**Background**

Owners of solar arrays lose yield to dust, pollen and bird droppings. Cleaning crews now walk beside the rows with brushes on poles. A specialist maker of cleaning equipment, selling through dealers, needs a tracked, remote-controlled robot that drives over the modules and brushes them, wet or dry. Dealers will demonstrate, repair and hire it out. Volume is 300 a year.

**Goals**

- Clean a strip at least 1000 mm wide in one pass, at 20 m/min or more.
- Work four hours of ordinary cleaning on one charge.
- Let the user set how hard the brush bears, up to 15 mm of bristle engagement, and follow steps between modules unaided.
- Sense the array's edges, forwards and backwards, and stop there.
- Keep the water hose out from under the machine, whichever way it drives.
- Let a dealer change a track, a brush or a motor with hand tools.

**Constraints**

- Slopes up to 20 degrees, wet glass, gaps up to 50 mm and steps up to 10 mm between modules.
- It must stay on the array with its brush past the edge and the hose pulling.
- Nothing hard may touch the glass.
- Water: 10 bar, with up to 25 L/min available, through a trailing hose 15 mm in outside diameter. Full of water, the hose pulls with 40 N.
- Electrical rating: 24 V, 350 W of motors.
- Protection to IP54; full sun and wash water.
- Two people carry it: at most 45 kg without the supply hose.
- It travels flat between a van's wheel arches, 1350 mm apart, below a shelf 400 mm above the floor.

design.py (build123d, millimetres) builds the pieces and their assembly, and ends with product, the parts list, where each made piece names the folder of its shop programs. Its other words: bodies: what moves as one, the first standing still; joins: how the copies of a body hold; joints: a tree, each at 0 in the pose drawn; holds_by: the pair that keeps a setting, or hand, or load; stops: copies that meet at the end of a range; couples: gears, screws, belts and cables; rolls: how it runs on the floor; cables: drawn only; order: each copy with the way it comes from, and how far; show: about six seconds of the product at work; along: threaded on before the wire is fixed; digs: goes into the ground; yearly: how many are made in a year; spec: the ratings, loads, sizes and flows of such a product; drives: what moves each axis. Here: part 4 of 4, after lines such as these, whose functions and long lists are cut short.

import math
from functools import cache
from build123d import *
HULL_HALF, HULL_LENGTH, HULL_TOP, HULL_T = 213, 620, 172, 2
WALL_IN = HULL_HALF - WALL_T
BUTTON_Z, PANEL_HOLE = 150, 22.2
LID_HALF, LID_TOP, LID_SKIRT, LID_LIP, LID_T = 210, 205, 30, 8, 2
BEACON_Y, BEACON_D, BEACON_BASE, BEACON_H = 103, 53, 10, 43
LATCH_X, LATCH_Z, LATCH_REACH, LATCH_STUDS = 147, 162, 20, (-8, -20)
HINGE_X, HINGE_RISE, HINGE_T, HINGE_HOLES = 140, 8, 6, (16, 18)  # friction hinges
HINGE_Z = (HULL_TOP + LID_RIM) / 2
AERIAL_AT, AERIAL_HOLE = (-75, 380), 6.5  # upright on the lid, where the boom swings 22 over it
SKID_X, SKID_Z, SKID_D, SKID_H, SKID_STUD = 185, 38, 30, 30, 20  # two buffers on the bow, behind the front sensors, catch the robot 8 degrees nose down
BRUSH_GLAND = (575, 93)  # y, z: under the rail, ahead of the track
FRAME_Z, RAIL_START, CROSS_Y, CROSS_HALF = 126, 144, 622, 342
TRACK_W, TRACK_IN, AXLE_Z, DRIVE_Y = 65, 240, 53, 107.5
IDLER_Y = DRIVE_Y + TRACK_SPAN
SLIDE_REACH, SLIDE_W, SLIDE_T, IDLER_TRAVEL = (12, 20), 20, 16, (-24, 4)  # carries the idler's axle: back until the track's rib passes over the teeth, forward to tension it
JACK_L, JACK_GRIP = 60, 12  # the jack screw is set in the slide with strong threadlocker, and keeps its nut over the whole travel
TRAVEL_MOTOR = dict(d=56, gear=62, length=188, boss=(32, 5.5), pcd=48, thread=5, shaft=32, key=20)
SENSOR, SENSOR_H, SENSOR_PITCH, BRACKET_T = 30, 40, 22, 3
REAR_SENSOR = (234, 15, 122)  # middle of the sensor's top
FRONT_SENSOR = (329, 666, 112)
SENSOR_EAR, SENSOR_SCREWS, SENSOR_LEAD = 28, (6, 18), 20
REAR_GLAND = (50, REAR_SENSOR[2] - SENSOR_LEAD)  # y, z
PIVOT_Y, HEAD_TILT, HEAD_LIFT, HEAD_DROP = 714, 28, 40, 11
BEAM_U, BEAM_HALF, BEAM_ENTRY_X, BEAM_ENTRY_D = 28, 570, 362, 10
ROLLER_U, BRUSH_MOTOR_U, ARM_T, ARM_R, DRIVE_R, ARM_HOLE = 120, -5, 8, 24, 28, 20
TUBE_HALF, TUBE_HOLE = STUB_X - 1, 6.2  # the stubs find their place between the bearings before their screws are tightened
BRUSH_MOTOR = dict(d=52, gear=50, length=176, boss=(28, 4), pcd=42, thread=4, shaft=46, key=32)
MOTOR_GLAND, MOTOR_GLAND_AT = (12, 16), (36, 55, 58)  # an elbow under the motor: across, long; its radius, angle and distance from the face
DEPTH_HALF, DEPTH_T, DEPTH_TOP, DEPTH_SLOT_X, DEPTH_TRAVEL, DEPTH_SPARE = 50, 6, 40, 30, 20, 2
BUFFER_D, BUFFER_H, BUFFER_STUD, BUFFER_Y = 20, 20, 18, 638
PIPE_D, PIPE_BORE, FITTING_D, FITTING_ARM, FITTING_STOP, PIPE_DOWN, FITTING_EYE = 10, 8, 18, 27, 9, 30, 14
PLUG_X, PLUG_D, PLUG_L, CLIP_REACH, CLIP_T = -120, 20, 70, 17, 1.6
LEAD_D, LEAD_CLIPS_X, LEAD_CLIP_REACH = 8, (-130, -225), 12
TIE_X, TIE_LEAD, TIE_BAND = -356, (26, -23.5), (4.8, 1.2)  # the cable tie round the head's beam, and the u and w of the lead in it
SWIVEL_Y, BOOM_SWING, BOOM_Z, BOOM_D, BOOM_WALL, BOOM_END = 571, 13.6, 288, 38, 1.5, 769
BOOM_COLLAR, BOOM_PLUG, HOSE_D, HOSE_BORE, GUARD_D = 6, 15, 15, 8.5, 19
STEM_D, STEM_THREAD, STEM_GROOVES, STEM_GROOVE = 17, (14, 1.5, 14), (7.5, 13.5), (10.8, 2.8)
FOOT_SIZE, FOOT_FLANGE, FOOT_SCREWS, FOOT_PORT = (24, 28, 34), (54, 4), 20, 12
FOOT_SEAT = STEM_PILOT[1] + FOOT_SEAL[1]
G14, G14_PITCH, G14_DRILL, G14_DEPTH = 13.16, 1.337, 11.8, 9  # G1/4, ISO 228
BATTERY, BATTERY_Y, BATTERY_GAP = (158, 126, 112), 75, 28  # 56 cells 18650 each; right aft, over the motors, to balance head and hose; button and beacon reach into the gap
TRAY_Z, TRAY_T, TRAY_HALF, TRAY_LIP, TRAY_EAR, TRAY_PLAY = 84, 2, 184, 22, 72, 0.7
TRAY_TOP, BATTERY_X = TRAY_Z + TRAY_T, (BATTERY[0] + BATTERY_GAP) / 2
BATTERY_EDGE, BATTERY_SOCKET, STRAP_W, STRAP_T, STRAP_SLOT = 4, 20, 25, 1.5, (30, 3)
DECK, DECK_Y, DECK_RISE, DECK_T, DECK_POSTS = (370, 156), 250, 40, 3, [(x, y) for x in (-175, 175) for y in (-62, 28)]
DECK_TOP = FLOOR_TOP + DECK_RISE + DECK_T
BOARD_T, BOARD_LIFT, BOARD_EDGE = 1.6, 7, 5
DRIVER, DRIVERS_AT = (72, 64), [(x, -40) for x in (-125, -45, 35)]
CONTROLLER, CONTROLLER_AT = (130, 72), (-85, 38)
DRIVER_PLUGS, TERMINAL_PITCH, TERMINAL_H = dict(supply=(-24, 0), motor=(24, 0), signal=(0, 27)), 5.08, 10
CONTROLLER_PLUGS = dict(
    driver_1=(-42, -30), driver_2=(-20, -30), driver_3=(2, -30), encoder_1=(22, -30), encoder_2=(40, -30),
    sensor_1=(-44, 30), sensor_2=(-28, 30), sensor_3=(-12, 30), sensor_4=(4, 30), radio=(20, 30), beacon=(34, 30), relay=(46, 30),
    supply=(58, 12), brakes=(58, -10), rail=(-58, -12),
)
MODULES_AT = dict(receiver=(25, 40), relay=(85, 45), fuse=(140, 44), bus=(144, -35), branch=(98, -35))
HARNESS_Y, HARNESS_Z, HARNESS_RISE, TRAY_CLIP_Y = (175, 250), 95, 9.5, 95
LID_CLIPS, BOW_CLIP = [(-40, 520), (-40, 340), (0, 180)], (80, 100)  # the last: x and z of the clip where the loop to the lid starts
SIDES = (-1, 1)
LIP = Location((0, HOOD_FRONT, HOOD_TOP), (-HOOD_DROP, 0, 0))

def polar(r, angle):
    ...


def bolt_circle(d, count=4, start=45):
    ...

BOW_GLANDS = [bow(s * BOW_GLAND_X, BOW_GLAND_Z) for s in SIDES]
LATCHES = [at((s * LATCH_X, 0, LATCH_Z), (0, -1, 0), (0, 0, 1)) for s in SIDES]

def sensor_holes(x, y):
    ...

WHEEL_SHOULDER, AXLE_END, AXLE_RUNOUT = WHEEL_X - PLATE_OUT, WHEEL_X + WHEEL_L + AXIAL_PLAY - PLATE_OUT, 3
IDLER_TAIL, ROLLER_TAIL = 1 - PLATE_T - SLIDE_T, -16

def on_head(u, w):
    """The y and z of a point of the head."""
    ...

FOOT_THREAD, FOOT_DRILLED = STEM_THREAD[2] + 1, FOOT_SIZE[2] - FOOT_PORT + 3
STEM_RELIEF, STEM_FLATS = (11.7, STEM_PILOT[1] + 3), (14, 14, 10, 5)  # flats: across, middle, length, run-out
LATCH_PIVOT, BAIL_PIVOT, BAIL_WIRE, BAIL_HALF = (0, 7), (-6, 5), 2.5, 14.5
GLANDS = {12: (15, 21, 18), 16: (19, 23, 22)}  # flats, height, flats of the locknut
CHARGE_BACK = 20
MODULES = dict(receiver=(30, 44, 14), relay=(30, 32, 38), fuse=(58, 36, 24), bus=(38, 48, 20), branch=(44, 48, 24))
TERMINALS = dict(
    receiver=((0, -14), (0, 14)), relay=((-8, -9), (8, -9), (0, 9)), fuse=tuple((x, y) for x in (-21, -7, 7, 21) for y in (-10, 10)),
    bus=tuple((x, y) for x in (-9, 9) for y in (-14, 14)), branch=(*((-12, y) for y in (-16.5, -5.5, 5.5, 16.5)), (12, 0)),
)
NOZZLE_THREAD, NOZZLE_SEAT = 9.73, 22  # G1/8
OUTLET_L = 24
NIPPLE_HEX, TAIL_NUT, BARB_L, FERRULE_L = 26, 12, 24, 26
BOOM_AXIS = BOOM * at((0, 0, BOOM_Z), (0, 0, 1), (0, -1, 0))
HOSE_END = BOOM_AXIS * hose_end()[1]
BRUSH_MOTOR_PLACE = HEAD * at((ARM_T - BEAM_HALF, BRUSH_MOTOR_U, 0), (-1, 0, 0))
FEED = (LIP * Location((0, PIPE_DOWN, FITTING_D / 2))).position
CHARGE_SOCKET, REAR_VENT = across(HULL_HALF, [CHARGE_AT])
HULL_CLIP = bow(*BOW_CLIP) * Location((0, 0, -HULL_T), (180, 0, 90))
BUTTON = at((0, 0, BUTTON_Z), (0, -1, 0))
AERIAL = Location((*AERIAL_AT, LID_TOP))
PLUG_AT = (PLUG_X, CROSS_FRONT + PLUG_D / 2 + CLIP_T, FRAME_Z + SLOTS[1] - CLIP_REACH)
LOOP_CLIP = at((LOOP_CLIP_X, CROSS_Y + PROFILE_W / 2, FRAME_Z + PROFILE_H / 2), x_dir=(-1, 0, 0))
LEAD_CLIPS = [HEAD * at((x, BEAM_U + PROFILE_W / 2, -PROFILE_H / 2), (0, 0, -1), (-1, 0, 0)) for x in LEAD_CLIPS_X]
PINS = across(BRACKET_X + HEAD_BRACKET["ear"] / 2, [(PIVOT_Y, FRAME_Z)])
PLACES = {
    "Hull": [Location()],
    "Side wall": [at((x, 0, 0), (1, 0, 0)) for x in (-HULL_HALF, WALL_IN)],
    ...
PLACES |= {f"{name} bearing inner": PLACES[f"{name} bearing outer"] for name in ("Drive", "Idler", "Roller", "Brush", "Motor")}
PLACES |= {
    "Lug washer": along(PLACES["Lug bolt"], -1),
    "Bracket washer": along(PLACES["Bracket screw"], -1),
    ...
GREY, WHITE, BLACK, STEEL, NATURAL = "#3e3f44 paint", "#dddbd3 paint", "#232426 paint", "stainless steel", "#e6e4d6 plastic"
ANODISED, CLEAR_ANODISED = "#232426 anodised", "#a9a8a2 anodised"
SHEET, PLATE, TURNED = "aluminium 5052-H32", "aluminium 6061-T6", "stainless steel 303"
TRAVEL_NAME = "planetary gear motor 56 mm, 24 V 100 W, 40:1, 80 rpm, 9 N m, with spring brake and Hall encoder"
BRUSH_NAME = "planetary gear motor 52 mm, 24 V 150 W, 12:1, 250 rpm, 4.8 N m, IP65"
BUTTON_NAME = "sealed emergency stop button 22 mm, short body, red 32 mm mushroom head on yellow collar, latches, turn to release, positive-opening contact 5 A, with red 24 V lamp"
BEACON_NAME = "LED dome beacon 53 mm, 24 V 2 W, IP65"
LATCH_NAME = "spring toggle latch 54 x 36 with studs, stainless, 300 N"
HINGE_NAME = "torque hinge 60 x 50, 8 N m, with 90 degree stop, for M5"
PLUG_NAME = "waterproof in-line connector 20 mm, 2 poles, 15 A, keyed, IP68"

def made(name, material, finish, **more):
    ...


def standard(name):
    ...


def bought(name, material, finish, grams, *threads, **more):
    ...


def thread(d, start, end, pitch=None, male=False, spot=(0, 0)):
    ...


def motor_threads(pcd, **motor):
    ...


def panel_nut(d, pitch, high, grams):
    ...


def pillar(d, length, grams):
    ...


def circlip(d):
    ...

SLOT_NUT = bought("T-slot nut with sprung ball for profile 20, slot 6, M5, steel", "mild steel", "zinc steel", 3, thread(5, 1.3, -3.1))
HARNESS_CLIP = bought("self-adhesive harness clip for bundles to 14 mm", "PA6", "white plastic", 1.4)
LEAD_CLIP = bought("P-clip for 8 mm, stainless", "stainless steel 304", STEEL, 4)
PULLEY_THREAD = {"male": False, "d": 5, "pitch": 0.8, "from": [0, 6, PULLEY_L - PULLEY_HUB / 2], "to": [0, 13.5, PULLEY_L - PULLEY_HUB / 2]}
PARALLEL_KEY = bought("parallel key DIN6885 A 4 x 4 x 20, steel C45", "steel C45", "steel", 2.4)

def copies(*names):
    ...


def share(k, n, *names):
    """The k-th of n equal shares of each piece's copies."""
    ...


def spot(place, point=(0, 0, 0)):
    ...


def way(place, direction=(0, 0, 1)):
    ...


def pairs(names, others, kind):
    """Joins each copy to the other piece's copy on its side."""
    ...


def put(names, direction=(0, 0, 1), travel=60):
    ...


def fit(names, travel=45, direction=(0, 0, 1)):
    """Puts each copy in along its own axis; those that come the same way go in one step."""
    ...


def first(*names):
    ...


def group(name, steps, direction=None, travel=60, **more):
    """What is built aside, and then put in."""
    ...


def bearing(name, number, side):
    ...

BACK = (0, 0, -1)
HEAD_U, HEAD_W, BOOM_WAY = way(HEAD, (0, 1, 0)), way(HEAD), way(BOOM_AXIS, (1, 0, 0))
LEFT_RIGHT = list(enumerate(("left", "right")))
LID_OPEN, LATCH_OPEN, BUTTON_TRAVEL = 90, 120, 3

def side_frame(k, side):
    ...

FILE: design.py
def running_gear(k, side):
    out, inward, own = (SIDES[k], 0, 0), (-SIDES[k], 0, 0), lambda *names: share(k, 2, *names)
    cartridge = (
        first(*own("Bearing housing")) + bearing("Drive", 2 * k + 2, 1) + fit(own("Shaft seal"), 12) + fit(own("Bearing spacer"), 40, BACK) + bearing("Drive", 2 * k + 1, -1)
        + fit(own("Drive shaft"), 50) + fit(own("Drive circlip"), 10, BACK) + fit(own("Housing O-ring"), 10, BACK)
    )
    steps = group(f"{side} track frame", (
        first(*own("Track plate")) + fit(own("Block stud"), 40, BACK) + fit(own("Roller axle")) + fit(own("Roller nut"), 20) + fit(own("Idler axle")) + fit(own("Idler slide"), 25)
        + put(own("Jack block"), inward, 35) + fit(own("Jack screw"), 35) + fit(own("Jack nut"), 40) + fit(own("Plate spacer"), 30, BACK) + fit(own("Outer spacer screw"))
        + group(f"{side} cartridge", cartridge, inward, 80) + fit(own("Housing screw"))
    ), out, 40)
    steps += fit(own("Plate screw", "Inner spacer screw")) + fit(own("Block nut"), 15)
    steps += group(f"{side} motor", first(*own("Travel motor", "Travel motor shaft")) + fit(own("Travel key"), 10), path=[[-35 * SIDES[k], 0, 0], [0, 0, 170]]) + fit(own("Travel motor screw"))
    for n in range(4 * k + 1, 4 * k + 5):
        steps += group(f"roller {n}", first(f"Track roller-{n}") + bearing("Roller", 2 * n - 1, -1) + bearing("Roller", 2 * n, 1), out, 75)
    steps += group(f"{side} idler", first(f"Track wheel-{2 * k + 2}") + bearing("Idler", 2 * k + 1, -1) + bearing("Idler", 2 * k + 2, 1), out, 85)
    steps += put([f"Track wheel-{2 * k + 1}"], out, 85) + fit(own("Wheel cap"), 15) + fit(own("Wheel screw"))
    steps += [{"put": own("Track"), "in_place": "wound"}]  # with the idler slid right back it has 7 to spare with its rib on the teeth, and is pushed on from the side; then the jack nut tensions it, and the axle is tightened
    return steps + fit(own("Axle washer"), 10) + fit(own("Axle screw"), 20)


def sensor_unit(n, bracket, direction):
    return group(f"sensor {n + 1}", first(bracket) + fit([f"Edge sensor-{n + 1}"], 20, BACK) + fit(share(n, 4, "Sensor screw"), 10), direction)


HULL_STEPS = (
    first("Hull-1") + put(copies("Side wall"), travel=160) + fit(copies("Deck stud"), 20, BACK) + fit(copies("Tray nut"), 6) + fit(["Hinge bar-1"], 15) + fit(copies("Harness clip"), 15)
    + fit(copies("Nose skid"), 25) + fit(copies("Skid washer"), 25) + fit(copies("Skid nut"), 25)
    + put(["Tail ballast-1"], travel=160) + fit(copies("Ballast screw"), 25)
    + [step for k, side in LEFT_RIGHT for step in side_frame(k, side)]
    + group("cross beam", first("Cross beam-1") + put(copies("Cross beam nut"), (1, 0, 0), 2 * CROSS_HALF) + fit(copies("Profile cap")[2:], 10), (0, 1, 0), 30) + fit(copies("Frame screw"))
    + [step for k, side in LEFT_RIGHT for step in running_gear(k, side)]
    + group("tray", first("Battery tray-1") + fit(copies("Tray clip"), 15), (0, 0, 1), 100) + fit(copies("Tray screw"), 15)
    + put(["Button body-1", "Button cap-1"], (0, -1, 0), 45)
    + fit(copies("Brush gland", "Vent plug", "Charge socket") + copies("Sensor gland")[2:], 30) + [{"put": [f"Sensor gland-{k + 1}"], "path": [[-12 * s, 0, 0], [0, 0, 100]]} for k, s in enumerate(SIDES)]
    + put(["Latch base-1", "Latch lever-1", "Latch bail-1"], (0, -1, 0), 15) + put(["Latch base-2", "Latch lever-2", "Latch bail-2"], (0, -1, 0), 15)
    + fit(copies("Button nut"), 40) + fit(copies("Sensor gland nut", "Latch nut"), 10) + fit(copies("Wall nut"), 20)
    + [step for k, s in enumerate(SIDES) for step in sensor_unit(k, f"Rear sensor bracket-{k + 1}", (0, -1, 0)) + sensor_unit(k + 2, f"Front sensor bracket-{k + 1}", (0, 0, 1))]
    + fit(copies("Rear bracket screw", "Front bracket screw"), 15) + fit(copies("Rear bracket nut"), 10)
    + [step for k, side in LEFT_RIGHT for step in group(f"{side} lug", first(f"Lug-{k + 1}") + fit([f"Pivot bush-{k + 1}"], 20), (0, 1, 0))]
    + fit(copies("Lug washer"), 10) + fit(copies("Lug bolt"), 15) + fit(copies("Plug clip", "Loop clip"), 20) + fit(copies("Clip screw"), 10) + put(["Brush socket-1", "Brush plug-1"], (-1, 0, 0), 60)
)
BAY_STEPS = (
    fit(copies("Deck pillar"), 170)
    + group("deck", (
        first("Deck-1") + fit(copies("Board standoff"), 12, BACK) + fit(copies("Module nut"), 6) + fit(copies("Driver board", "Controller board", "Receiver", "Main relay", "Fuse holder", "Bus block", "Branch fuse holder"))
        + fit(copies("Board screw", "Module screw"))
    ), (0, 0, 1), 130)
    + fit(copies("Deck screw")) + fit(copies("Battery"), 120) + [{"put": [strap], "in_place": "tied"} for strap in copies("Battery strap")]  # they are laid through the tray's slots beforehand
    + fit(copies("Lid seal"), 20)
)
UNION_STEPS = (
    first("Union stem-1") + fit(copies("Union ring"), 80, BACK) + [step for ring in copies("Union O-ring") for step in fit([ring], 20)] + fit(copies("Foot O-ring"), 20, BACK)
    + fit(copies("Union head"), 30) + fit(copies("Ring screw"), 12)
)
LID_STEPS = group("lid", (
    first("Lid-1") + put(copies("Lid side"), BACK, 40) + fit(["Hinge bar-2"], 15) + fit(copies("Lid clip"), 15) + fit(copies("Catch plate"), 15) + fit(copies("Catch screw"), 12) + fit(copies("Catch nut"), 10)
    + put(["Beacon base-1", "Beacon dome-1"], travel=30) + fit(copies("Beacon nut"), 30) + fit(copies("Aerial"), 15) + fit(copies("Aerial nut"), 15) + fit(copies("Lid stiffener"), 40, BACK)
    + fit(copies("Union foot")) + fit(copies("Foot screw")) + fit(copies("Outlet fitting"), 12) + group("union", UNION_STEPS, (0, 0, 1), 20)
    + group("pedestal", first("Swivel bracket-1") + fit(copies("Swivel post"), 10), (0, 0, 1), 140) + fit(copies("Swivel screw"))
), (0, 0, 1), 60, aside={bail: [0, -10, 0] for bail in copies("Latch bail")}) + [
    step for k in (1, 2) for step in put([f"Fixed leaf-{k}", f"Lid leaf-{k}"], (0, 1, 0), 40)
] + fit(copies("Hull hinge screw", "Lid hinge screw"), 15)
BOOM_STEPS = (
    group("boom", (
        first("Boom sleeve-1") + put(copies("Boom tube"), BOOM_WAY, 20) + put(copies("Union fork"), travel=20) + [step for ring in copies("Drag ring") for step in fit([ring], 40)] + fit(copies("Swivel bush"), 20)
    ), (0, 0, 1), 100)
    + fit(copies("Post circlip"), 35) + fit(copies("Hose nipple"), 12) + fit(["Hose tail-1"], 12) + fit(copies("Hose ferrule"), 20) + [{"put": ["Hose-1"], "in_place": "threaded"}]
    + [{"put": [copy], "along": "Hose-1"} for copy in ("Hose clamp-2", "Boom collar-1", "Hose guard-1")] + fit(copies("Collar screw"), 12) + fit(["Hose clamp-1"], 20, BACK) + fit(["Hose tail-2"], 20, BACK)
)
BRUSH_STEPS = (
    first("Brush tube-1") + fit(copies("Brush roller"), 2 * TUBE_HALF)
    + fit(copies("Drive stub", "Idle stub")) + fit(copies("Stub screw"))
)
SPRAY_STEPS = first("Feed tee-1") + fit(copies("Inner pipe"), 25) + [
    step for k, s in enumerate(SIDES) for name in (f"Nozzle tee-{2 + k}", f"Outer pipe-{k + 1}", f"Nozzle tee-{1 + 3 * k}", f"Pipe plug-{k + 1}") for step in put([name], (s, 0, 0), 25)
] + fit(copies("Fan nozzle"), 12)
HEAD_STEPS = group("head", (
    first("Head beam-1") + put(copies("Head beam nut"), (1, 0, 0), 2 * BEAM_HALF) + put(copies("Head bracket"), [-v for v in HEAD_U]) + fit(copies("Bracket washer"), 10) + fit(copies("Bracket screw"), 15)
    + fit(copies("Lead clip"), 15) + fit(copies("Lead clip screw"), 10)
    + group("depth stop", first("Depth plate-1") + fit(copies("Depth buffer"), 20) + fit(copies("Buffer nut"), 20), [-v for v in HEAD_U]) + fit(copies("Depth washer"), 10) + fit(copies("Depth screw"), 15)
    + group("brush drive", (
        first("Drive plate-1") + bearing("Brush", 1, -1)
        + group("brush motor", first("Motor plate-1") + bearing("Motor", 1, -1) + put(["Brush motor-1", "Brush motor shaft-1"], (1, 0, 0), 50) + fit(copies("Brush motor screw")), (1, 0, 0), 45)
        + fit(copies("Motor plate washer"), 10) + fit(copies("Motor plate screw")) + fit(["Brush key-1"], 10)
    ), (-1, 0, 0), 200)
    + fit(share(0, 2, "End screw")) + group("brush", BRUSH_STEPS, path=[[50, 0, 0], [100 * v for v in HEAD_U]])
    + group("brush end", first("End plate-1") + bearing("Brush", 2, -1), (1, 0, 0), 20) + fit(share(1, 2, "End screw")) + fit(["Brush key-2"], 10)
    + fit(copies("Pulley", "Plain pulley"), 40) + [{"put": ["Brush belt-1"], "in_place": "wound"}]  # with the motor slid forward, the belt is hooked round its pulley and pushed onto the plain one
    + fit(copies("Pulley screw"), 20) + fit(copies("Belt cover")) + fit(copies("Belt cover screw"))
    + fit(copies("Cover spacer"), 15) + put(copies("Motor cover"), [-v for v in HEAD_U], 90) + fit(copies("Cover screw"), 20) + [{"put": copies("Cable tie"), "in_place": "tied"}]
    + group("hood", (
        first("Hood-1") + group("spray bar", SPRAY_STEPS, way(LIP), 40) + fit(copies("Tee screw"), 16) + fit(copies("Tee nut"), 10) + fit(copies("Splash flap"), 80)
        + group("bar", first("Clamp bar-1") + fit(copies("Bar stud"), 18, BACK), (0, 0, 1), 20) + fit(copies("Bar nut"), 10)
    ), HEAD_W, 100) + fit(copies("Hood screw"), 12)
), (0, 1, 0), 130) + fit(copies("Head pin")) + fit(copies("Pin washer"), 10, BACK) + [{"put": [clip], "in_place": "threaded"} for clip in copies("Ring clip")]  # a clip is sprung open and pushed through its pin


def hinge(name, on, point, axis=(-1, 0, 0), **more):
    return {"name": name, "type": "hinge", "on": on, "moves": name, "at": list(point), "axis": list(axis), **more}


def cable(d, colour, *points, body="frame"):
    """A cable through its points; a name among them is the body that carries those after it."""
    through = []
    for point in points:
        if isinstance(point, str):
            body = point
        else:
            through.append([body, [round(v, 2) for v in point[:3]], *([list(point[3:])] if len(point) > 3 else [])])
    return {"d": d, "finish": f"{colour} rubber", "through": through}


def terminal(name, k):
    (x, y), (dx, dy) = MODULES_AT[name], TERMINALS[name][k]
    return x + dx, DECK_Y + y + dy, DECK_TOP + MODULES[name][2] + 4


def on_board(centre, plug, shift=0):
    return centre[0] + plug[0], DECK_Y + centre[1] + plug[1] + shift, DECK_TOP + BOARD_LIFT + BOARD_T


def driver(k, plug, shift=0):
    return on_board(DRIVERS_AT[k], DRIVER_PLUGS[plug], shift)


def controller(plug, shift=0):
    return on_board(CONTROLLER_AT, CONTROLLER_PLUGS[plug], shift)


def rising(point):
    return *point, 0, 0, 1


def falling(point):
    return *point, 0, 0, -1


def midway(start, end, z):
    return (start[0] + end[0]) / 2, (start[1] + end[1]) / 2, z


def jumper(d, colour, start, end, z=125):
    return cable(d, colour, rising(start), midway(start, end, z), falling(end))


def along_wall(s, offset):
    """Points that lead rearward through the clips on a side wall."""
    return [(s * (WALL_IN - HARNESS_RISE + offset[0]), y, HARNESS_Z + offset[1], 0, -1, 0) for y in (max(HARNESS_Y) + 10, min(HARNESS_Y) - 10)]


def to_motor(d, s, start, x, z):
    """From the deck, down between deck and tray, into the front of a travel motor's end cap."""
    drop = (s * x, DECK_Y - DECK[1] / 2 - 10, TRAY_Z - 4)
    return cable(d, "black", rising(start), midway(start, drop, z), falling(drop), (s * x, DRIVE_Y + TRAVEL_MOTOR["d"] / 2, AXLE_Z, 0, -1, 0))


def on_blade(blade):
    return blade[0], 37, BUTTON_Z + blade[1]


def to_button(colour, start, blade):
    """From the deck, through the clip between the packs, onto one of the button's blades."""
    x, z = blade[0] / 2, TRAY_TOP + HARNESS_RISE + blade[1] / 2
    lip = (x, TRAY_FRONT + 2, z + 21)
    return cable(2, colour, rising(start), midway(start, lip, z + 45), lip, *[(x, TRAY_CLIP_Y + dy, z, 0, -1, 0) for dy in (6, -6)], (*on_blade(blade), 0, -1, 0))


def lamp_link(switched, lamp):
    """A loop behind the button, from its switched blade to its lamp's plus."""
    (x0, y, z0), (x1, _, z1) = on_blade(switched), on_blade(lamp)
    return cable(2, "red", (x0, y, z0, 0, 1, 0), (x0, y + 20, z0, 0, 1, 0), rising(((x0 + x1) / 2, y + 28, z0 + 8)), (x1, y + 20, z0 + 16, 0, -1, 0), (x1, y, z1, 0, -1, 0))


def to_charge_socket(colour, start, pole):
    """From the deck, along the left wall, onto one of the socket's contacts."""
    x, y, z = spot(CHARGE_SOCKET, (0, 0, -CHARGE_BACK))
    across_deck = [(start[0] - 70, 290, 155 + 2 * pole), (-140, 320, 135 + 2 * pole), (-192, 295, 102 + 2 * pole)]
    return cable(3, colour, rising(start), *across_deck, *along_wall(-1, (2.5, 2 * pole)), (x + 14, y + 14, z + 2.5 * pole, 0, -1, 0), (x, y, z + 2.5 * pole, -1, 0, 0))


def rear_sensor_lead(k, s):
    """Along the wall and beside the pack, out through its gland, and back into the sensor's front."""
    (y, z), start, tip = REAR_GLAND, controller(f"sensor_{k + 1}"), WALL_IN - GLANDS[12][1]
    inside = [(s * (tip - 12), y + 12, z, 0, -1, 0), (s * tip, y, z, s, 0, 0)]
    outside = [(s * (WALL_IN + 8), y, z, s, 0, 0), (s * REAR_SENSOR[0], REAR_SENSOR[1] + SENSOR / 2, z, 0, -1, 0)]
    return cable(4, "black", rising(start), midway(start, (s * 190, 345), 130 + 18 * s), (s * 190, 310, 108), *along_wall(s, (-2.5, 0)), *inside, *outside)


def front_sensor_lead(k, s):
    start, gland, (x, y, z) = controller(f"sensor_{k + 3}"), BOW_GLANDS[k], FRONT_SENSOR
    inside, outside = ((*spot(gland, (0, 0, reach)), *way(gland)) for reach in (-14, 24))
    return cable(4, "black", rising(start), (s * 125, 490, 135), inside, outside, (s * 185, y - 6, 80), (s * 270, y + 2, z - SENSOR_LEAD - 2), (s * (x - SENSOR / 2), y, z - SENSOR_LEAD, s, 0, 0))


def to_lid(d, start, shift, *rest):
    """From the deck, through the clip on the bow, and in a loop along the hinges to the lid's first clip."""
    (x, y, z), clip = spot(HULL_CLIP, (0, 0, HARNESS_RISE)), LID_CLIPS[0]
    fixed = [(40, 450, 120 + shift), (120, 545, 108 + shift), *[(x + dx, y, z + shift, -1, 0, 0) for dx in (10, -10)], (-30, 580, 104 + shift), (-85 + shift, 578, 128)]
    return cable(d, "black", rising(start), *fixed, "lid", (-72 + shift, 578, 172), (clip[0] + shift, clip[1] + 25, 191, 0, -1, 0), under_lid(clip[0] + shift, clip[1]), *rest)


def under_lid(x, y):
    return x, y, LID_TOP - LID_T - HARNESS_RISE, 0, -1, 0

def from_pack(colour, s, pole, end):
    start = (s * BATTERY_X + 5 * pole, BATTERY_Y + BATTERY[1] / 2 + 8, TRAY_TOP + BATTERY[2] - BATTERY_SOCKET)
    return cable(4.5, colour, (*start, 0, 1, 0), midway(start, (end[0], end[1] + 35), 165 - 3 * pole), falling(end))


def in_clip(clip, s):
    """Where the brush lead enters or leaves a P-clip."""
    return spot(clip, (s * 8, -LEAD_CLIP_REACH, LEAD_D / 2 + CLIP_T))


def on_beam(x, u, w):
    return x, *on_head(u, w)


BLADES = bolt_circle(11, 4, 0)
BRUSH_LEAD_END = spot(BRUSH_MOTOR_PLACE, (*polar(*MOTOR_GLAND_AT[:2]), -MOTOR_GLAND_AT[2] - MOTOR_GLAND[1]))
TRAY_FRONT = BATTERY_Y + BATTERY[1] / 2 + TRAY_PLAY + TRAY_T
CABLES = [
    *[from_pack(colour, s, pole, end) for k, s in enumerate(SIDES) for colour, pole, end in (("red", -1, terminal("fuse", 2 * k)), ("black", 1, terminal("bus", 2)))],
    *[jumper(4.5, "red", terminal("fuse", 2 * k + 1), terminal("bus", 0), 140 + 5 * k) for k in range(2)],
    jumper(4.5, "red", terminal("bus", 1), terminal("relay", 1), 135),
    jumper(4.5, "red", terminal("bus", 1), terminal("fuse", 4)),
    jumper(4.5, "red", terminal("relay", 0), terminal("branch", 4), 135),
    *[jumper(3, colour, start, driver(k, "supply", shift), 130 - 5 * k + shift) for k in range(3) for colour, start, shift in (("red", terminal("branch", k), 2.5), ("black", terminal("bus", 3), -2.5))],
    jumper(2, "red", terminal("branch", 3), controller("rail"), 145),
    jumper(3, "red", terminal("bus", 1), terminal("fuse", 6), 130),
    to_charge_socket("red", terminal("fuse", 7), 1),
    to_charge_socket("black", terminal("bus", 2), -1),
    to_button("red", terminal("fuse", 5), BLADES[0]),
    to_button("red", controller("supply", -2), BLADES[2]),
    lamp_link(BLADES[2], BLADES[1]),
    to_button("black", terminal("bus", 3), BLADES[3]),  # the lamp's return
    jumper(2, "black", terminal("bus", 3), controller("supply", 2), 140),
    jumper(3, "grey", controller("relay"), terminal("relay", 2), 135),
    jumper(4, "black", controller("radio"), terminal("receiver", 0), 115),
    to_lid(2, terminal("receiver", 1), -2, (AERIAL_AT[0], AERIAL_AT[1] + 14, LID_TOP - 23, 0, -1, 0), rising(spot(AERIAL, (0, 0, -9)))),
    *[jumper(3, "grey", controller(f"driver_{k + 1}"), driver(k, "signal"), 82 + 12 * k) for k in range(3)],
    *[lead for k, s in enumerate(SIDES) for lead in (
        to_motor(6, s, driver(2 * k, "motor"), 48, 104 - 3 * s), to_motor(4, s, controller(f"encoder_{k + 1}"), 38, 122), to_motor(3, s, controller("brakes", 2 * s), 28, 130),
        rear_sensor_lead(k, s), front_sensor_lead(k, s),
    )],
    to_lid(3, controller("beacon"), 2, *[under_lid(*clip) for clip in LID_CLIPS[1:]], (0, BEACON_Y + 14, LID_TOP - 36, 0, -1, 0), rising((0, BEACON_Y, LID_TOP - 22))),
    cable(LEAD_D, "black", rising(Vector(driver(1, "motor")) + (0, 0, TERMINAL_H)), (-35, 255, 140), (-115, 450, 115), (-158, 548, 96), *[(x, *BRUSH_GLAND, -1, 0, 0) for x in (-202, -240)],
          (-283, 586, 100), (-294, 592, 134), (-258, 639, 167), *[(*in_clip(LOOP_CLIP, s), 1, 0, 0) for s in SIDES[::-1]], (PLUG_X - PLUG_L / 2, *PLUG_AT[1:], 1, 0, 0)),
    cable(LEAD_D, "black", (PLUG_X + PLUG_L / 2, *PLUG_AT[1:], 1, 0, 0), (-56, 686, 106, 0, 1, 0), "head",
          *[(*in_clip(clip, s), -1, 0, 0) for clip in LEAD_CLIPS for s in SIDES], (*on_beam(TIE_X, *TIE_LEAD), -1, 0, 0), (*on_beam(-420, 8, -44), -1, 0, 0), (*BRUSH_LEAD_END, -1, 0, 0)),
    cable(PIPE_D, "black", (*spot(PLACES["Outlet fitting"][0], (0, 0, OUTLET_L)), 0, 1, 0), (0, 640, 218), "head", (0, 730, 224), (0, 825, 225), (0, 872, 206), falling((0, FEED.Y, FEED.Z + FITTING_ARM)), body="lid"),
]

product = {
    "name": "Tracked solar panel cleaning robot",
    "yearly": 300,
    "pieces": {
        "Hull": made("Hull", SHEET, GREY),
        "Side wall": made("Side wall", SHEET, GREY),
        "Lid seal": bought("self-adhesive EPDM sponge edge seal, L section 7 x 12", "foam", "black rubber", 60),
        "Tray nut": standard("CLINCH M4"),
        "Deck stud": standard("STUD M4x10"),
        "Nose skid": bought("rubber stop buffer 30 x 30 with stud M8 x 20", "rubber EPDM", "black rubber", 42, thread(8, 0, -SKID_STUD, male=True)),
        "Skid washer": standard("ISO7089 M8"),
        "Skid nut": standard("ISO7040 M8"),
        "Tail ballast": made("Tail ballast", "mild steel", "zinc steel"),
        "Ballast screw": standard("ISO7380 M6x12"),
        "Button body": bought(BUTTON_NAME, "PA6", "#ffd800 plastic", 24, thread(22, 0, -16, 1, True)),
        "Button cap": bought(BUTTON_NAME, "PC", "#ff2a14 plastic", 10),
        "Button nut": panel_nut(22, 1, 3, 4),
        "Sensor gland": bought("nylon gland M12 x 1.5 for 4 mm cable, IP68", "PA6", "black plastic", 4, thread(12, 0, -8, 1.5, True)),
        "Sensor gland nut": panel_nut(12, 1.5, 5, 7),
        "Brush gland": bought("nylon gland M16 x 1.5 for 8 mm cable, IP68", "PA6", "black plastic", 7, thread(16, 0, -8, 1.5, True)),
        "Vent plug": bought("pressure vent plug M16 x 1.5 with membrane, IP68", "PA6", "black plastic", 4, thread(16, 0, -8, 1.5, True)),
        "Charge socket": bought("panel socket M16 x 1.5, 2 poles, 10 A, keyed, with screw cap, IP67", "PA6", "black plastic", 12, thread(16, 0, -10, 1.5, True)),
        "Wall nut": panel_nut(16, 1.5, 5, 9),
        "Latch base": bought(LATCH_NAME, "stainless steel 304", STEEL, 7, *[thread(4, 0, -8, male=True, spot=(x, 0)) for x in LATCH_STUDS]),
        "Latch lever": bought(LATCH_NAME, "stainless steel 304", STEEL, 7),
        "Latch bail": bought(LATCH_NAME, "stainless spring steel 301", STEEL, 9),
        "Latch nut": standard("ISO10511 M4"),
        "Fixed leaf": bought(HINGE_NAME, "zinc die-cast", "black paint", 105),
        "Hull hinge screw": standard("ISO10642 M5x14"),
        "Hinge bar": made("Hinge bar", PLATE, "aluminium"),
        "Harness clip": HARNESS_CLIP,
        "Side rail": made("Side rail", "aluminium 6063-T6", ANODISED),
        "Cross beam": made("Cross beam", "aluminium 6063-T6", ANODISED),
        "Profile cap": bought("end cap for profile 20 x 40", "PA6", "black plastic", 3),
        "Frame screw": standard("ISO4762 M5x25"),
        "Rail screw": standard("ISO4762 M5x8"),
        "Rail nut": SLOT_NUT,
        "Rail set screw": standard("ISO4026 M5x6"),
        "Cross beam nut": SLOT_NUT,
        "Handle": bought("bow handle, 132 between holes, cast aluminium, powder coated", "aluminium A380", "#e87408 paint", 170),
        "Handle screw": standard("ISO4762 M5x40"),
        "Handle washer": standard("ISO7089 M5"),
        "Handle nut": standard("ISO7040 M5"),
        "Edge sensor": bought("ultrasonic distance sensor 5 V 15 mA, 30 to 600 mm, IP67, with lead", "ABS", "black plastic", 40, *[thread(3, 0, -8, spot=spot) for spot in sensor_holes(0, 0)]),
        "Sensor screw": standard("ISO4762 M3x10"),
        "Rear sensor bracket": made("Rear sensor bracket", SHEET, GREY),
        "Rear bracket screw": standard("ISO7380 M4x12"),
        "Rear bracket nut": standard("ISO10511 M4"),
        "Front sensor bracket": made("Front sensor bracket", SHEET, GREY),
        "Front bracket screw": standard("ISO4762 M5x8"),
        "Travel motor": bought(TRAVEL_NAME, "steel and zinc", "black paint", 2150, *motor_threads(**TRAVEL_MOTOR)),
        "Travel motor shaft": bought(TRAVEL_NAME, "steel C45", "steel", 36),
        "Travel key": PARALLEL_KEY,
        "Travel motor screw": standard("ISO4762 M5x30"),
        "Housing O-ring": bought("O-ring 35.5 x 1.8, EPDM", "rubber EPDM", "black rubber", 0.4),
        "Bearing housing": made("Bearing housing", PLATE, CLEAR_ANODISED),
        "Housing screw": standard("ISO7380 M5x16"),
        "Bearing spacer": made("Bearing spacer", PLATE, "aluminium"),
        "Drive bearing outer": standard("BEARING 6804-2RS"),
        "Drive bearing inner": standard("BEARING 6804-2RS"),
        "Shaft seal": bought("rotary shaft seal 22 x 32 x 7, NBR", "rubber NBR", "black rubber", 7),
        "Drive shaft": made("Drive shaft", TURNED, STEEL),
        "Drive circlip": circlip(20),
        "Track wheel": made("Track wheel", "acetal (POM)", NATURAL),
        "Wheel cap": made("Wheel cap", PLATE, "aluminium"),
        "Wheel screw": standard("ISO7380 M6x20"),
        "Track plate": made("Track plate", PLATE, CLEAR_ANODISED),
        "Plate screw": standard("ISO7380 M5x10"),
        "Plate spacer": made("Plate spacer", PLATE, ANODISED),
        "Outer spacer screw": standard("ISO7380 M6x12"),
        "Inner spacer screw": standard("ISO4762 M6x12"),
        "Jack block": made("Jack block", PLATE, ANODISED),
        "Block stud": standard("STUD M5x35"),
        "Block nut": standard("ISO7040 M5"),
        "Jack screw": bought("threaded stud DIN976 M5 x 60, stainless", "stainless steel 304", STEEL, 7.5, thread(5, JACK_L, 0, male=True)),
        "Jack nut": standard("ISO7040 M5"),
        "Idler axle": made("Idler axle", TURNED, STEEL, threads=[thread(10, -AXLE_RUNOUT, IDLER_TAIL, male=True)]),
        "Idler slide": made("Idler slide", PLATE, ANODISED, threads=[thread(10, 0, SLIDE_T)]),
        "Idler bearing outer": standard("BEARING 6001-2RS"),
        "Idler bearing inner": standard("BEARING 6001-2RS"),
        "Roller axle": made("Roller axle", TURNED, STEEL, threads=[thread(8, -AXLE_RUNOUT, ROLLER_TAIL, male=True)]),
        "Roller nut": standard("ISO7040 M8"),
        "Track roller": made("Track roller", "acetal (POM)", NATURAL),
        "Roller bearing outer": standard("BEARING 6900-2RS"),
        "Roller bearing inner": standard("BEARING 6900-2RS"),
        "Axle washer": bought("large washer ISO7093 M5, 15 x 1, stainless", "stainless steel 304", STEEL, 1.2),
        "Axle screw": standard("ISO7380 M5x16"),
        "Track": bought("timing belt T10 with K13 centre guide, 65 wide, endless, 1050 long, faced with diamond-tread rubber", "rubber", "black rubber", 890, flexible=True),
        "Battery tray": made("Battery tray", SHEET, "aluminium"),
        "Tray screw": standard("ISO7380 M4x12"),
        "Tray clip": HARNESS_CLIP,
        "Battery": bought("lithium battery pack 24 V 26 Ah 30 A, with protection board and thermistor", "ABS", "#2456a6 plastic", 4200),
        "Battery strap": bought("hook-and-loop cinch strap 25 x 700, with buckle", "PA6", "black plastic", 16, flexible=True),
        "Deck pillar": pillar(4, DECK_RISE, 12),
        "Deck": made("Deck", SHEET, "aluminium"),
        "Deck screw": standard("ISO4762 M4x10"),
        "Board standoff": standard("STANDOFF M3x10"),
        "Driver board": made("Driver board", "FR4", "green"),
        "Controller board": made("Controller board", "FR4", "green"),
        "Board screw": standard("ISO4762 M3x6"),
        "Receiver": bought("radio receiver 2.4 GHz, 5 V 50 mA, serial output with fail-safe", "ABS", "black plastic", 20),
        "Main relay": bought("power relay 60 A, coil 24 V 2 W", "PBT-GF30 V0", "black plastic", 55),
        "Fuse holder": bought("fuse block, 4 separate ways, with blade fuses 25 A, 25 A, 3 A and 10 A, 58 V", "PBT-GF30 V0", "#b0261c plastic", 75),
        "Bus block": bought("terminal block, 2 poles, 60 A", "PBT-GF30 V0", "grey plastic", 60),
        "Branch fuse holder": bought("fuse block, 4 ways on one 60 A stud, with blade fuses 10 A, 15 A, 10 A and 3 A, 58 V", "PBT-GF30 V0", "#b0261c plastic", 75),
        "Module screw": standard("ISO7380 M4x8"),
        "Module nut": standard("CLINCH M4"),
        "Brush socket": bought(PLUG_NAME, "PA6", "black plastic", 20),
        "Brush plug": bought(PLUG_NAME, "PA6", "black plastic", 20),
        "Plug clip": bought("P-clip for 20 mm, stainless", "stainless steel 304", STEEL, 8),
        "Loop clip": LEAD_CLIP,
        "Clip screw": standard("ISO7380 M5x6"),
        "Lug": made("Lug", PLATE, ANODISED),
        "Lug bolt": standard("ISO4017 M5x12"),
        "Lug washer": standard("ISO7089 M5"),
        "Pivot bush": bought("plastic flanged bush 10 x 12 x 15", "acetal (POM)", "grey plastic", 1),
        "Lid": made("Lid", SHEET, WHITE),
        "Lid side": made("Lid side", SHEET, WHITE),
        "Lid leaf": bought(HINGE_NAME, "zinc die-cast", "black paint", 65),
        "Lid hinge screw": standard("ISO10642 M5x14"),
        "Lid clip": HARNESS_CLIP,
        "Catch plate": bought("catch plate for spring toggle latch, 26 wide, stainless", "stainless steel 304", STEEL, 4),
        "Catch screw": standard("ISO7380 M3x8"),
        "Catch nut": standard("ISO10511 M3"),
        "Beacon base": bought(BEACON_NAME, "ABS", "black plastic", 30, thread(22, 0, -14, 1, True)),
        "Beacon dome": bought(BEACON_NAME, "PC", "#ffd800 plastic", 20),
        "Beacon nut": panel_nut(22, 1, 3, 4),
        "Aerial": bought("stub aerial 2.4 GHz, SMA bulkhead, IP67", "TPE", "black plastic", 9, thread(6.35, 0, -9, 0.7, True)),
        "Aerial nut": panel_nut(6.35, 0.7, 2, 0.4),
        "Lid stiffener": made("Lid stiffener", PLATE, "aluminium"),
        "Swivel bracket": made("Swivel bracket", "stainless steel 304", GREY),
        "Swivel screw": standard("ISO4762 M5x10"),
        "Swivel post": made("Swivel post", "stainless steel 304", GREY),
        "Post circlip": circlip(45),
        "Union foot": made("Union foot", "brass C360", "brass", threads=[thread(STEM_THREAD[0], FOOT_SIZE[2] - FOOT_SEAT, FOOT_SIZE[2] - FOOT_THREAD, STEM_THREAD[1])]),
        "Foot screw": standard("ISO4762 M5x12"),
        "Outlet fitting": bought("push-in fitting G1/4, 10 mm tube, straight, for water, 10 bar", "brass", "nickel", 29, thread(G14, 0, -7, G14_PITCH, True)),
        "Union stem": made("Union stem", TURNED, STEEL, threads=[thread(STEM_THREAD[0], -STEM_RELIEF[1], -STEM_THREAD[2], STEM_THREAD[1], True)]),
        "Union O-ring": bought("O-ring 10.8 x 2, EPDM", "rubber EPDM", "black rubber", 0.2),
        "Foot O-ring": bought("O-ring 11.2 x 1.8, EPDM", "rubber EPDM", "black rubber", 0.1),
        "Union head": made("Union head", "brass C360", "brass"),
        "Union ring": made("Union ring", "phosphor bronze", "bronze"),
        "Ring screw": standard("ISO4762 M3x8"),
        "Boom sleeve": made("Boom sleeve", PLATE, GREY),
        "Swivel bush": made("Swivel bush", "acetal (POM)", "#9a9a9a plastic"),
        "Drag ring": bought("O-ring 44 x 3, EPDM", "rubber EPDM", "black rubber", 1.2),
        "Boom tube": made("Boom tube", PLATE, GREY),
        "Union fork": made("Union fork", PLATE, GREY),
        "Boom collar": made("Boom collar", "acetal (POM)", "white plastic"),
        "Collar screw": standard("ISO7380 M3x8"),
        "Hose nipple": bought("long hexagon nipple G1/4, stainless", "stainless steel 304", STEEL, 48, thread(G14, 0, -7, G14_PITCH, True), thread(G14, NIPPLE_HEX, NIPPLE_HEX + 7, G14_PITCH, True)),
        "Hose tail": bought("hose tail with swivel nut G1/4 for 8.5 mm hose, brass", "brass", "brass", 18, thread(G14, -TAIL_NUT, 8 - TAIL_NUT, G14_PITCH)),
        "Hose": bought("braided PVC spray hose 8.5 x 15, 40 bar", "rubber", "#ee8a10 rubber", 130, tube=HOSE_D),
        "Hose ferrule": bought("crimp ferrule for 15 mm hose, stainless", "stainless steel 304", STEEL, 9),
        "Hose guard": bought("ribbed bend guard for 15 mm hose", "TPE", "#e9b98a plastic", 6),
        "Hose clamp": bought("worm-drive hose clamp 10 to 16 mm, stainless", "stainless steel 304", STEEL, 9),
        "Head beam": made("Head beam", "aluminium 6063-T6", ANODISED),
        "Head beam nut": SLOT_NUT,
        "Head bracket": made("Head bracket", PLATE, ANODISED),
        "Bracket screw": standard("ISO4762 M5x12"),
        "Bracket washer": standard("ISO7089 M5"),
        "Head pin": made("Head pin", TURNED, STEEL),
        "Pin washer": standard("ISO7089 M10"),
        "Ring clip": bought("ring-pull spring clip for a 2 mm hole, stainless wire", "stainless spring steel 301", STEEL, 1.1, flexible=True),
        "Drive plate": made("Drive plate", PLATE, ANODISED),
        "End plate": made("End plate", PLATE, ANODISED),
        "End screw": standard("ISO10642 M5x20"),
        "Brush bearing outer": standard("BEARING 6901-2RS"),
        "Brush bearing inner": standard("BEARING 6901-2RS"),
        "Brush motor": bought(BRUSH_NAME, "steel and zinc", "steel", 1750, *motor_threads(**BRUSH_MOTOR)),
        "Brush motor shaft": bought(BRUSH_NAME, "steel C45", "steel", 48),
        "Motor plate": made("Motor plate", PLATE, ANODISED),
        "Motor bearing outer": standard("BEARING 6901-2RS"),
        "Motor bearing inner": standard("BEARING 6901-2RS"),
        "Brush motor screw": standard("ISO10642 M4x16"),
        "Motor plate washer": standard("ISO7089 M5"),
        "Motor plate screw": standard("ISO7380 M5x16"),
        "Brush key": PARALLEL_KEY,
        "Pulley": bought("timing pulley HTD 5M, 24 teeth, 15 mm belt, two flanges, bore 12, keyway", "aluminium 6061", "aluminium", 59, PULLEY_THREAD),
        "Plain pulley": bought("timing pulley HTD 5M, 24 teeth, 15 mm belt, no flanges, bore 12, keyway", "aluminium 6061", "aluminium", 55, PULLEY_THREAD),
        "Pulley screw": standard("ISO4026 M5x6"),
        "Brush belt": bought("timing belt HTD 5M, 15 wide, endless, 370 long", "rubber", "black rubber", 19, flexible=True),
        "Belt cover": made("Belt cover", "ASA", "#38383b plastic"),
        "Belt cover screw": standard("ISO4762 M4x10"),
        "Motor cover": made("Motor cover", SHEET, GREY),
        "Cover spacer": bought("spacer sleeve 5.3 x 10 x 7, aluminium", "aluminium 6061", ANODISED, 1),
        "Cover screw": standard("ISO7380 M5x14"),
        "Brush tube": made("Brush tube", "aluminium 6063-T6", "aluminium"),
        "Brush roller": bought("roller brush 139 x 1100, 0.25 mm nylon tufts in a PP core, 25 square bore", "nylon bristle", "#e4e1d3 plastic", 2300),
        "Drive stub": made("Drive stub", TURNED, STEEL),
        "Idle stub": made("Idle stub", TURNED, STEEL),
        "Stub screw": standard("ISO4762 M5x10"),
        "Depth plate": made("Depth plate", SHEET, BLACK),
        "Depth screw": standard("ISO4762 M5x12"),
        "Depth washer": standard("ISO7089 M5"),
        "Depth buffer": bought("rubber stop buffer 20 x 20 with stud M6 x 18", "rubber EPDM", "black rubber", 17, thread(6, 0, -BUFFER_STUD, male=True)),
        "Buffer nut": standard("ISO7040 M6"),
        "Lead clip": LEAD_CLIP,
        "Lead clip screw": standard("ISO7380 M5x6"),
        "Cable tie": bought("cable tie 4.8 x 200, UV-stable", "PA6", "black plastic", 1, flexible=True),
        "Hood": made("Hood", SHEET, WHITE),
        "Hood screw": standard("ISO4762 M5x8"),
        "Splash flap": made("Splash flap", "PET", "clear", flexible=True),
        "Clamp bar": made("Clamp bar", SHEET, WHITE),
        "Bar stud": standard("STUD M4x15"),
        "Bar nut": standard("ISO10511 M4"),
        "Feed tee": bought("push-in tee for 10 mm tube, for water, 10 bar", "acetal (POM)", "#55585c plastic", 18),
        "Nozzle tee": bought("push-in branch tee for 10 mm tube, G1/8 female, with fixing eye, for water, 10 bar", "acetal (POM)", "#55585c plastic", 20, {"male": False, "d": NOZZLE_THREAD, "pitch": 0.907, "from": [0, NOZZLE_SEAT, 0], "to": [0, NOZZLE_SEAT - 9, 0]}),
        "Tee screw": standard("ISO7380 M4x14"),
        "Tee nut": standard("ISO10511 M4"),
        "Fan nozzle": bought("flat fan nozzle G1/8, 130 degrees, 5.5 L/min at 10 bar", "brass", "brass", 9, thread(NOZZLE_THREAD, 0, -7, 0.907, True)),  # the fans overlap with the head right down
        "Inner pipe": made("Inner pipe", "stainless steel 304", STEEL),
        "Outer pipe": made("Outer pipe", "stainless steel 304", STEEL),
        "Pipe plug": bought("blanking plug for 10 mm push-in fitting", "acetal (POM)", "#55585c plastic", 2),
    },
    "bodies": {
        "frame": ["Hull-1"],
        **{f"{side} drive": share(k, 2, "Travel motor shaft", "Travel key", "Drive shaft", "Drive bearing inner", "Bearing spacer", "Drive circlip", "Wheel cap", "Wheel screw") + [f"Track wheel-{2 * k + 1}"] for k, side in LEFT_RIGHT},
        **{f"{side} idler": share(k, 2, "Idler bearing outer") + [f"Track wheel-{2 * k + 2}"] for k, side in LEFT_RIGHT},
        **{f"roller {k + 1}": share(k, 8, "Track roller", "Roller bearing outer") for k in range(8)},
        **{f"{side} latch": [f"Latch lever-{k + 1}"] for k, side in LEFT_RIGHT},
        **{f"{side} bail": [f"Latch bail-{k + 1}"] for k, side in LEFT_RIGHT},
        "lid": copies(
            "Lid", "Lid side", "Lid leaf", "Lid hinge screw", "Lid clip", "Catch plate", "Catch screw", "Catch nut", "Beacon base", "Beacon dome", "Beacon nut", "Aerial", "Aerial nut", "Lid stiffener",
            "Swivel bracket", "Swivel screw", "Swivel post", "Post circlip", "Union foot", "Foot screw", "Outlet fitting", "Union stem", "Union O-ring", "Foot O-ring",
        ) + ["Hinge bar-2"],
        "boom": copies(
            "Boom sleeve", "Swivel bush", "Drag ring", "Boom tube", "Union fork", "Boom collar", "Collar screw", "Union head", "Union ring", "Ring screw",
            "Hose nipple", "Hose tail", "Hose", "Hose ferrule", "Hose guard", "Hose clamp",
        ),
        "head": copies(
            "Head beam", "Head beam nut", "Head bracket", "Bracket screw", "Bracket washer", "Lead clip", "Lead clip screw", "Cable tie", "Drive plate", "End plate", "End screw", "Brush bearing outer",
            "Brush motor", "Motor plate", "Motor bearing outer", "Brush motor screw", "Motor plate washer", "Motor plate screw", "Brush belt", "Belt cover", "Belt cover screw",
            "Motor cover", "Cover spacer", "Cover screw", "Depth screw", "Depth washer",
            "Hood", "Hood screw", "Splash flap", "Clamp bar", "Bar stud", "Bar nut", "Feed tee", "Nozzle tee", "Tee screw", "Tee nut", "Fan nozzle", "Inner pipe", "Outer pipe", "Pipe plug",
        ),
        **{f"{side} pin": share(k, 2, "Head pin", "Pin washer", "Ring clip") for k, side in LEFT_RIGHT},
        "button": ["Button cap-1"],
        "depth": copies("Depth plate", "Depth buffer", "Buffer nut"),
        "brush rotor": copies("Brush motor shaft", "Motor bearing inner", "Pulley") + share(0, 2, "Brush key", "Pulley screw"),
        "brush": copies("Brush tube", "Brush roller", "Drive stub", "Idle stub", "Stub screw", "Brush bearing inner", "Plain pulley") + share(1, 2, "Brush key", "Pulley screw"),
    },
    # Screws without a lock nut go in with medium threadlocker. Those through hull and lid are bedded in sealant, and so are the G threads of the water path
    "joins": [
        # The side walls are held square in a jig and TIG welded watertight, with a 2 mm fillet inside; outside, the seams are dressed flush before coating
        *pairs(copies("Side wall"), ["Hull-1"], "weld"), *pairs(copies("Lid side"), ["Lid-1"], "weld"),
        ["Swivel post-1", "Swivel bracket-1", "weld"], ["Boom tube-1", "Boom sleeve-1", "weld"], ["Union fork-1", "Boom tube-1", "weld"],
        *pairs(copies("Block stud"), copies("Track plate"), "press"), *pairs(copies("Track wheel")[::2], copies("Drive shaft"), "press"),
        *pairs(copies("Deck stud"), ["Hull-1"], "press"), *pairs(copies("Tray nut"), copies("Side wall"), "press"), *pairs(copies("Board standoff", "Module nut"), ["Deck-1"], "press"),
        *pairs(copies("Bar stud"), ["Clamp bar-1"], "press"), *pairs(copies("Profile cap"), copies("Side rail") + 2 * copies("Cross beam"), "press"),
        *pairs(copies("Drive bearing outer"), copies("Bearing housing"), "glue"),  # they slide in, with retaining compound
        *pairs(copies("Drive bearing inner"), copies("Drive shaft"), "press"), *pairs(copies("Shaft seal"), copies("Bearing housing"), "press"),
        *pairs(copies("Idler bearing outer"), copies("Track wheel")[1::2], "press"), *pairs(copies("Roller bearing outer"), copies("Track roller"), "press"),
        *pairs(copies("Brush bearing outer"), copies("Drive plate", "End plate"), "press"), *pairs(copies("Brush bearing inner"), copies("Drive stub", "Idle stub"), "press"),
        ["Motor bearing outer-1", "Motor plate-1", "glue"], ["Motor bearing inner-1", "Brush motor shaft-1", "glue"],  # medium retaining compound, which sets with the motor screwed on
        *pairs(copies("Pivot bush"), copies("Lug"), "press"), *pairs(copies("Swivel bush", "Drag ring"), ["Boom sleeve-1"], "press"),
        ["Hose guard-1", "Boom collar-1", "press"], *pairs(copies("Hose tail"), ["Hose-1"], "press"), ["Hose ferrule-1", "Hose-1", "crimp"], *pairs(copies("Hose clamp"), ["Hose-1"], "clamp"),
        ["Plug clip-1", "Brush socket-1", "clamp"],
        *pairs(copies("Ring clip"), copies("Head pin"), "clamp"),  # its leg is loose in the hole, and its ring is sprung over the pin's end
        # Pipes and plugs are pushed in by hand, and held by the fittings' toothed collets
        *pairs(copies("Inner pipe"), ["Feed tee-1"], "press"), *pairs(copies("Inner pipe") + copies("Outer pipe"), 2 * copies("Nozzle tee")[1:3], "press"),
        *pairs(copies("Outer pipe") + copies("Pipe plug"), 2 * copies("Nozzle tee")[::3], "press"),
        *pairs(copies("Hinge bar"), copies("Hull", "Lid"), "glue"), *pairs(copies("Lid stiffener", "Lid clip"), ["Lid-1"], "glue"),
        *pairs(copies("Harness clip")[:-1], copies("Side wall"), "glue"), [copies("Harness clip")[-1], "Hull-1", "glue"],
        ["Lid seal-1", "Hull-1", "glue"], ["Tray clip-1", "Battery tray-1", "glue"],
        *pairs(copies("Battery strap"), copies("Battery"), "tie"), *pairs(copies("Battery strap"), ["Battery tray-1"], "tie"), ["Cable tie-1", "Head beam-1", "tie"],
    ],
    "joints": [
        *[hinge(f"{side} {name}", "frame", (SIDES[k] * TRACK_IN, y, AXLE_Z)) for k, side in LEFT_RIGHT for name, y in (("drive", DRIVE_Y), ("idler", IDLER_Y))],
        *[hinge(f"roller {k + 1}", "frame", spot(place)) for k, place in enumerate(PLACES["Track roller"])],
        hinge("head", "frame", (0, PIVOT_Y, FRAME_Z), (1, 0, 0), range=[-HEAD_DROP, HEAD_LIFT], after={"depth": -DEPTH_TRAVEL}, holds_by="load"),  # it floats over steps between modules
        {"name": "depth", "type": "slide", "on": "head", "moves": "depth", "at": on_beam(0, BEAM_U, 0), "axis": HEAD_W, "range": [-DEPTH_TRAVEL, DEPTH_SPARE], "holds_by": ["Depth washer-1", "Depth plate-1"]},
        *[hinge(f"{side} pin", "head", spot(PINS[k])) for k, side in LEFT_RIGHT],
        {"name": "button", "type": "slide", "on": "frame", "moves": "button", "at": spot(BUTTON), "axis": [0, 1, 0], "range": [0, BUTTON_TRAVEL]},
        hinge("brush rotor", "head", on_beam(-BEAM_HALF, BRUSH_MOTOR_U, 0)),
        hinge("brush", "head", on_beam(0, ROLLER_U, 0)),
        *[hinge(f"{side} latch", "frame", spot(LATCHES[k], (LATCH_PIVOT[0], 0, LATCH_PIVOT[1])), range=[0, LATCH_OPEN], holds_by=[f"Latch bail-{k + 1}", f"Catch plate-{k + 1}"], after={f"{side} bail": LATCH_OPEN}) for k, side in LEFT_RIGHT],
        *[hinge(f"{side} bail", f"{side} latch", spot(LATCHES[k], (BAIL_PIVOT[0], 0, BAIL_PIVOT[1])), (1, 0, 0), slack=True) for k, side in LEFT_RIGHT],
        # The packs are charged through the socket, with the lid shut. To open it the supply hose is uncoupled; the water tube stays on, and the open lid leans past centre on its stop
        hinge("lid", "frame", (0, HULL_LENGTH + HINGE_RISE, HINGE_Z), range=[0, LID_OPEN], holds_by=["Fixed leaf-1", "Lid leaf-1"], after={f"{side} {part}": LATCH_OPEN + more for _, side in LEFT_RIGHT for part, more in (("latch", 0), ("bail", 25))}),
        hinge("boom", "lid", (0, SWIVEL_Y, BOOM_Z), (0, 0, 1), holds_by=["Drag ring-1", "Swivel post-1"]),  # 6 N m of drag: 8 N of hose pull swings it, and it stays when the lid is open
    ],
    "stops": [
        *[{"joint": "depth", "at": end, "between": ["Depth plate-1", f"Depth screw-{k}"]} for end, k in ((-DEPTH_TRAVEL, 2), (DEPTH_SPARE, 1))],
        {"joint": "head", "at": HEAD_LIFT, "between": ["Head bracket-1", "Lug-1"]},
        {"joint": "head", "at": -HEAD_DROP, "between": ["Depth buffer-1", "Cross beam-1"]},
        {"joint": "lid", "at": LID_OPEN, "between": ["Lid leaf-1", "Fixed leaf-1"]},
    ],
    "couples": [
        *[{"follows": f"{side} idler", "drive": f"{side} drive", "between": [f"Track wheel-{2 * k + 2}", f"Track wheel-{2 * k + 1}"], "belt": f"Track-{k + 1}"} for k, side in LEFT_RIGHT],
        *[{"follows": f"roller {n}", "drive": f"{side} drive", "between": [f"Track roller-{n}", f"Track wheel-{2 * k + 1}"], "belt": f"Track-{k + 1}"} for k, side in LEFT_RIGHT for n in range(4 * k + 1, 4 * k + 5)],
        {"follows": "brush", "drive": "brush rotor", "between": ["Plain pulley-1", "Pulley-1"], "belt": "Brush belt-1"},
    ],
    "rolls": {"along": [0, 1, 0], "wheels": [[f"{side} drive", f"Track wheel-{2 * k + 1}"] for k, side in LEFT_RIGHT]},
    "digs": copies("Brush roller"),
    "drives": [
        *[{"joint": f"{side} drive", "by": share(k, 2, "Travel motor", "Travel motor shaft"), "rated": 9, "peak": 18, "speed": 480, "brake": True} for k, side in LEFT_RIGHT],
        {"joint": "brush rotor", "by": ["Brush motor-1", "Brush motor shaft-1"], "rated": 4.8, "peak": 9.6, "speed": 1500},
    ],
    # Rails:  24 V, 50 A   two packs, charged and changed as a pair > a 25 A fuse each > bus block > main relay > branch fuses (4 mm2)
    #         24 V, 10 A, 15 A and 10 A   branch fuses > left, brush and right driver board (2.5 mm2)
    #         24 V, 2 A    bus block > 3 A fuse > stop button > controller board, which feeds the relay's coil, both brakes and the beacon; the button drops the relay and sets the brakes
    #         24 V, 0.6 A  controller board > 47 ohm and a diode > 3 A branch fuse: this charges the drivers' capacitors, and the relay is closed only once the controller reads
    #                      95% of the packs' voltage there; a rail at their full voltage from the start means a welded contact, and the drivers stay disabled
    #         29.4 V, 8 A  charge socket > 10 A fuse > bus block (2.5 mm2)
    #         5 V, 0.5 A   converter on the controller board > receiver, edge sensors, encoders and the drivers' inputs
    # Travel motors, 5 A and 11 A peak: drivers 1 and 3, 2 x 1.5 mm2; their encoders: controller, 4 cores; their brakes, 0.3 A: controller, 2 cores
    # Brush motor, 7.5 A and 15 A peak: driver 2, 2 x 2.5 mm2 through the left gland and the in-line plug
    # Edge sensors: controller, 4 cores each, through glands; receiver: controller, 3 cores; beacon: controller, 2 cores in a loop along the hinges, with the coax from receiver to aerial beside it
    "cables": CABLES,
    "order": HULL_STEPS + BAY_STEPS + LID_STEPS + BOOM_STEPS + HEAD_STEPS,
    "show": [  # the brush turns against the travel, and sweeps the dirt forward
        {"light": True, "seconds": 0.5},
        {"move": {"roll": 450, "brush rotor": -2160, "boom": 40}, "seconds": 2.5, "steady": True},
        {"move": {"roll": 600, "brush rotor": -3240, "head": 22, "boom": 13}, "seconds": 1},
        {"move": {"roll": 0, "brush rotor": -5040, "head": 0, "boom": -35}, "seconds": 2},
    ],
    "spec": {
        "size": [1200, None, 350], "grams": 44000, "volts": 24, "watts": 350, "run_hours": 4, "ip": 54,  # 350 W of motors; in work it draws about 250 W of the packs' 1250 Wh
        "flows": [
            {"of": "water", "bar": 10, "in": spot(HOSE_END, (0, 0, -2)), "out": spot(PLACES["Outlet fitting"][0], (0, 0, 1)), "bore": 6},
            {"of": "water", "bar": 10, "in": [0, FEED.Y, FEED.Z + 6], "out": spot(PLACES["Fan nozzle"][0], (0, 0, 3)), "bore": 5},
        ],
        "loads": [
            {"on": "Boom tube-1", "newtons": 40, "way": [0, 0, -1], "at": spot(BOOM_AXIS, (BOOM_END, 0, 0))},  # the trailing hose, full of water
            *[{"on": handle, "newtons": 216, "way": [0, 0, 1]} for handle in copies("Handle")],
        ],
    },
}
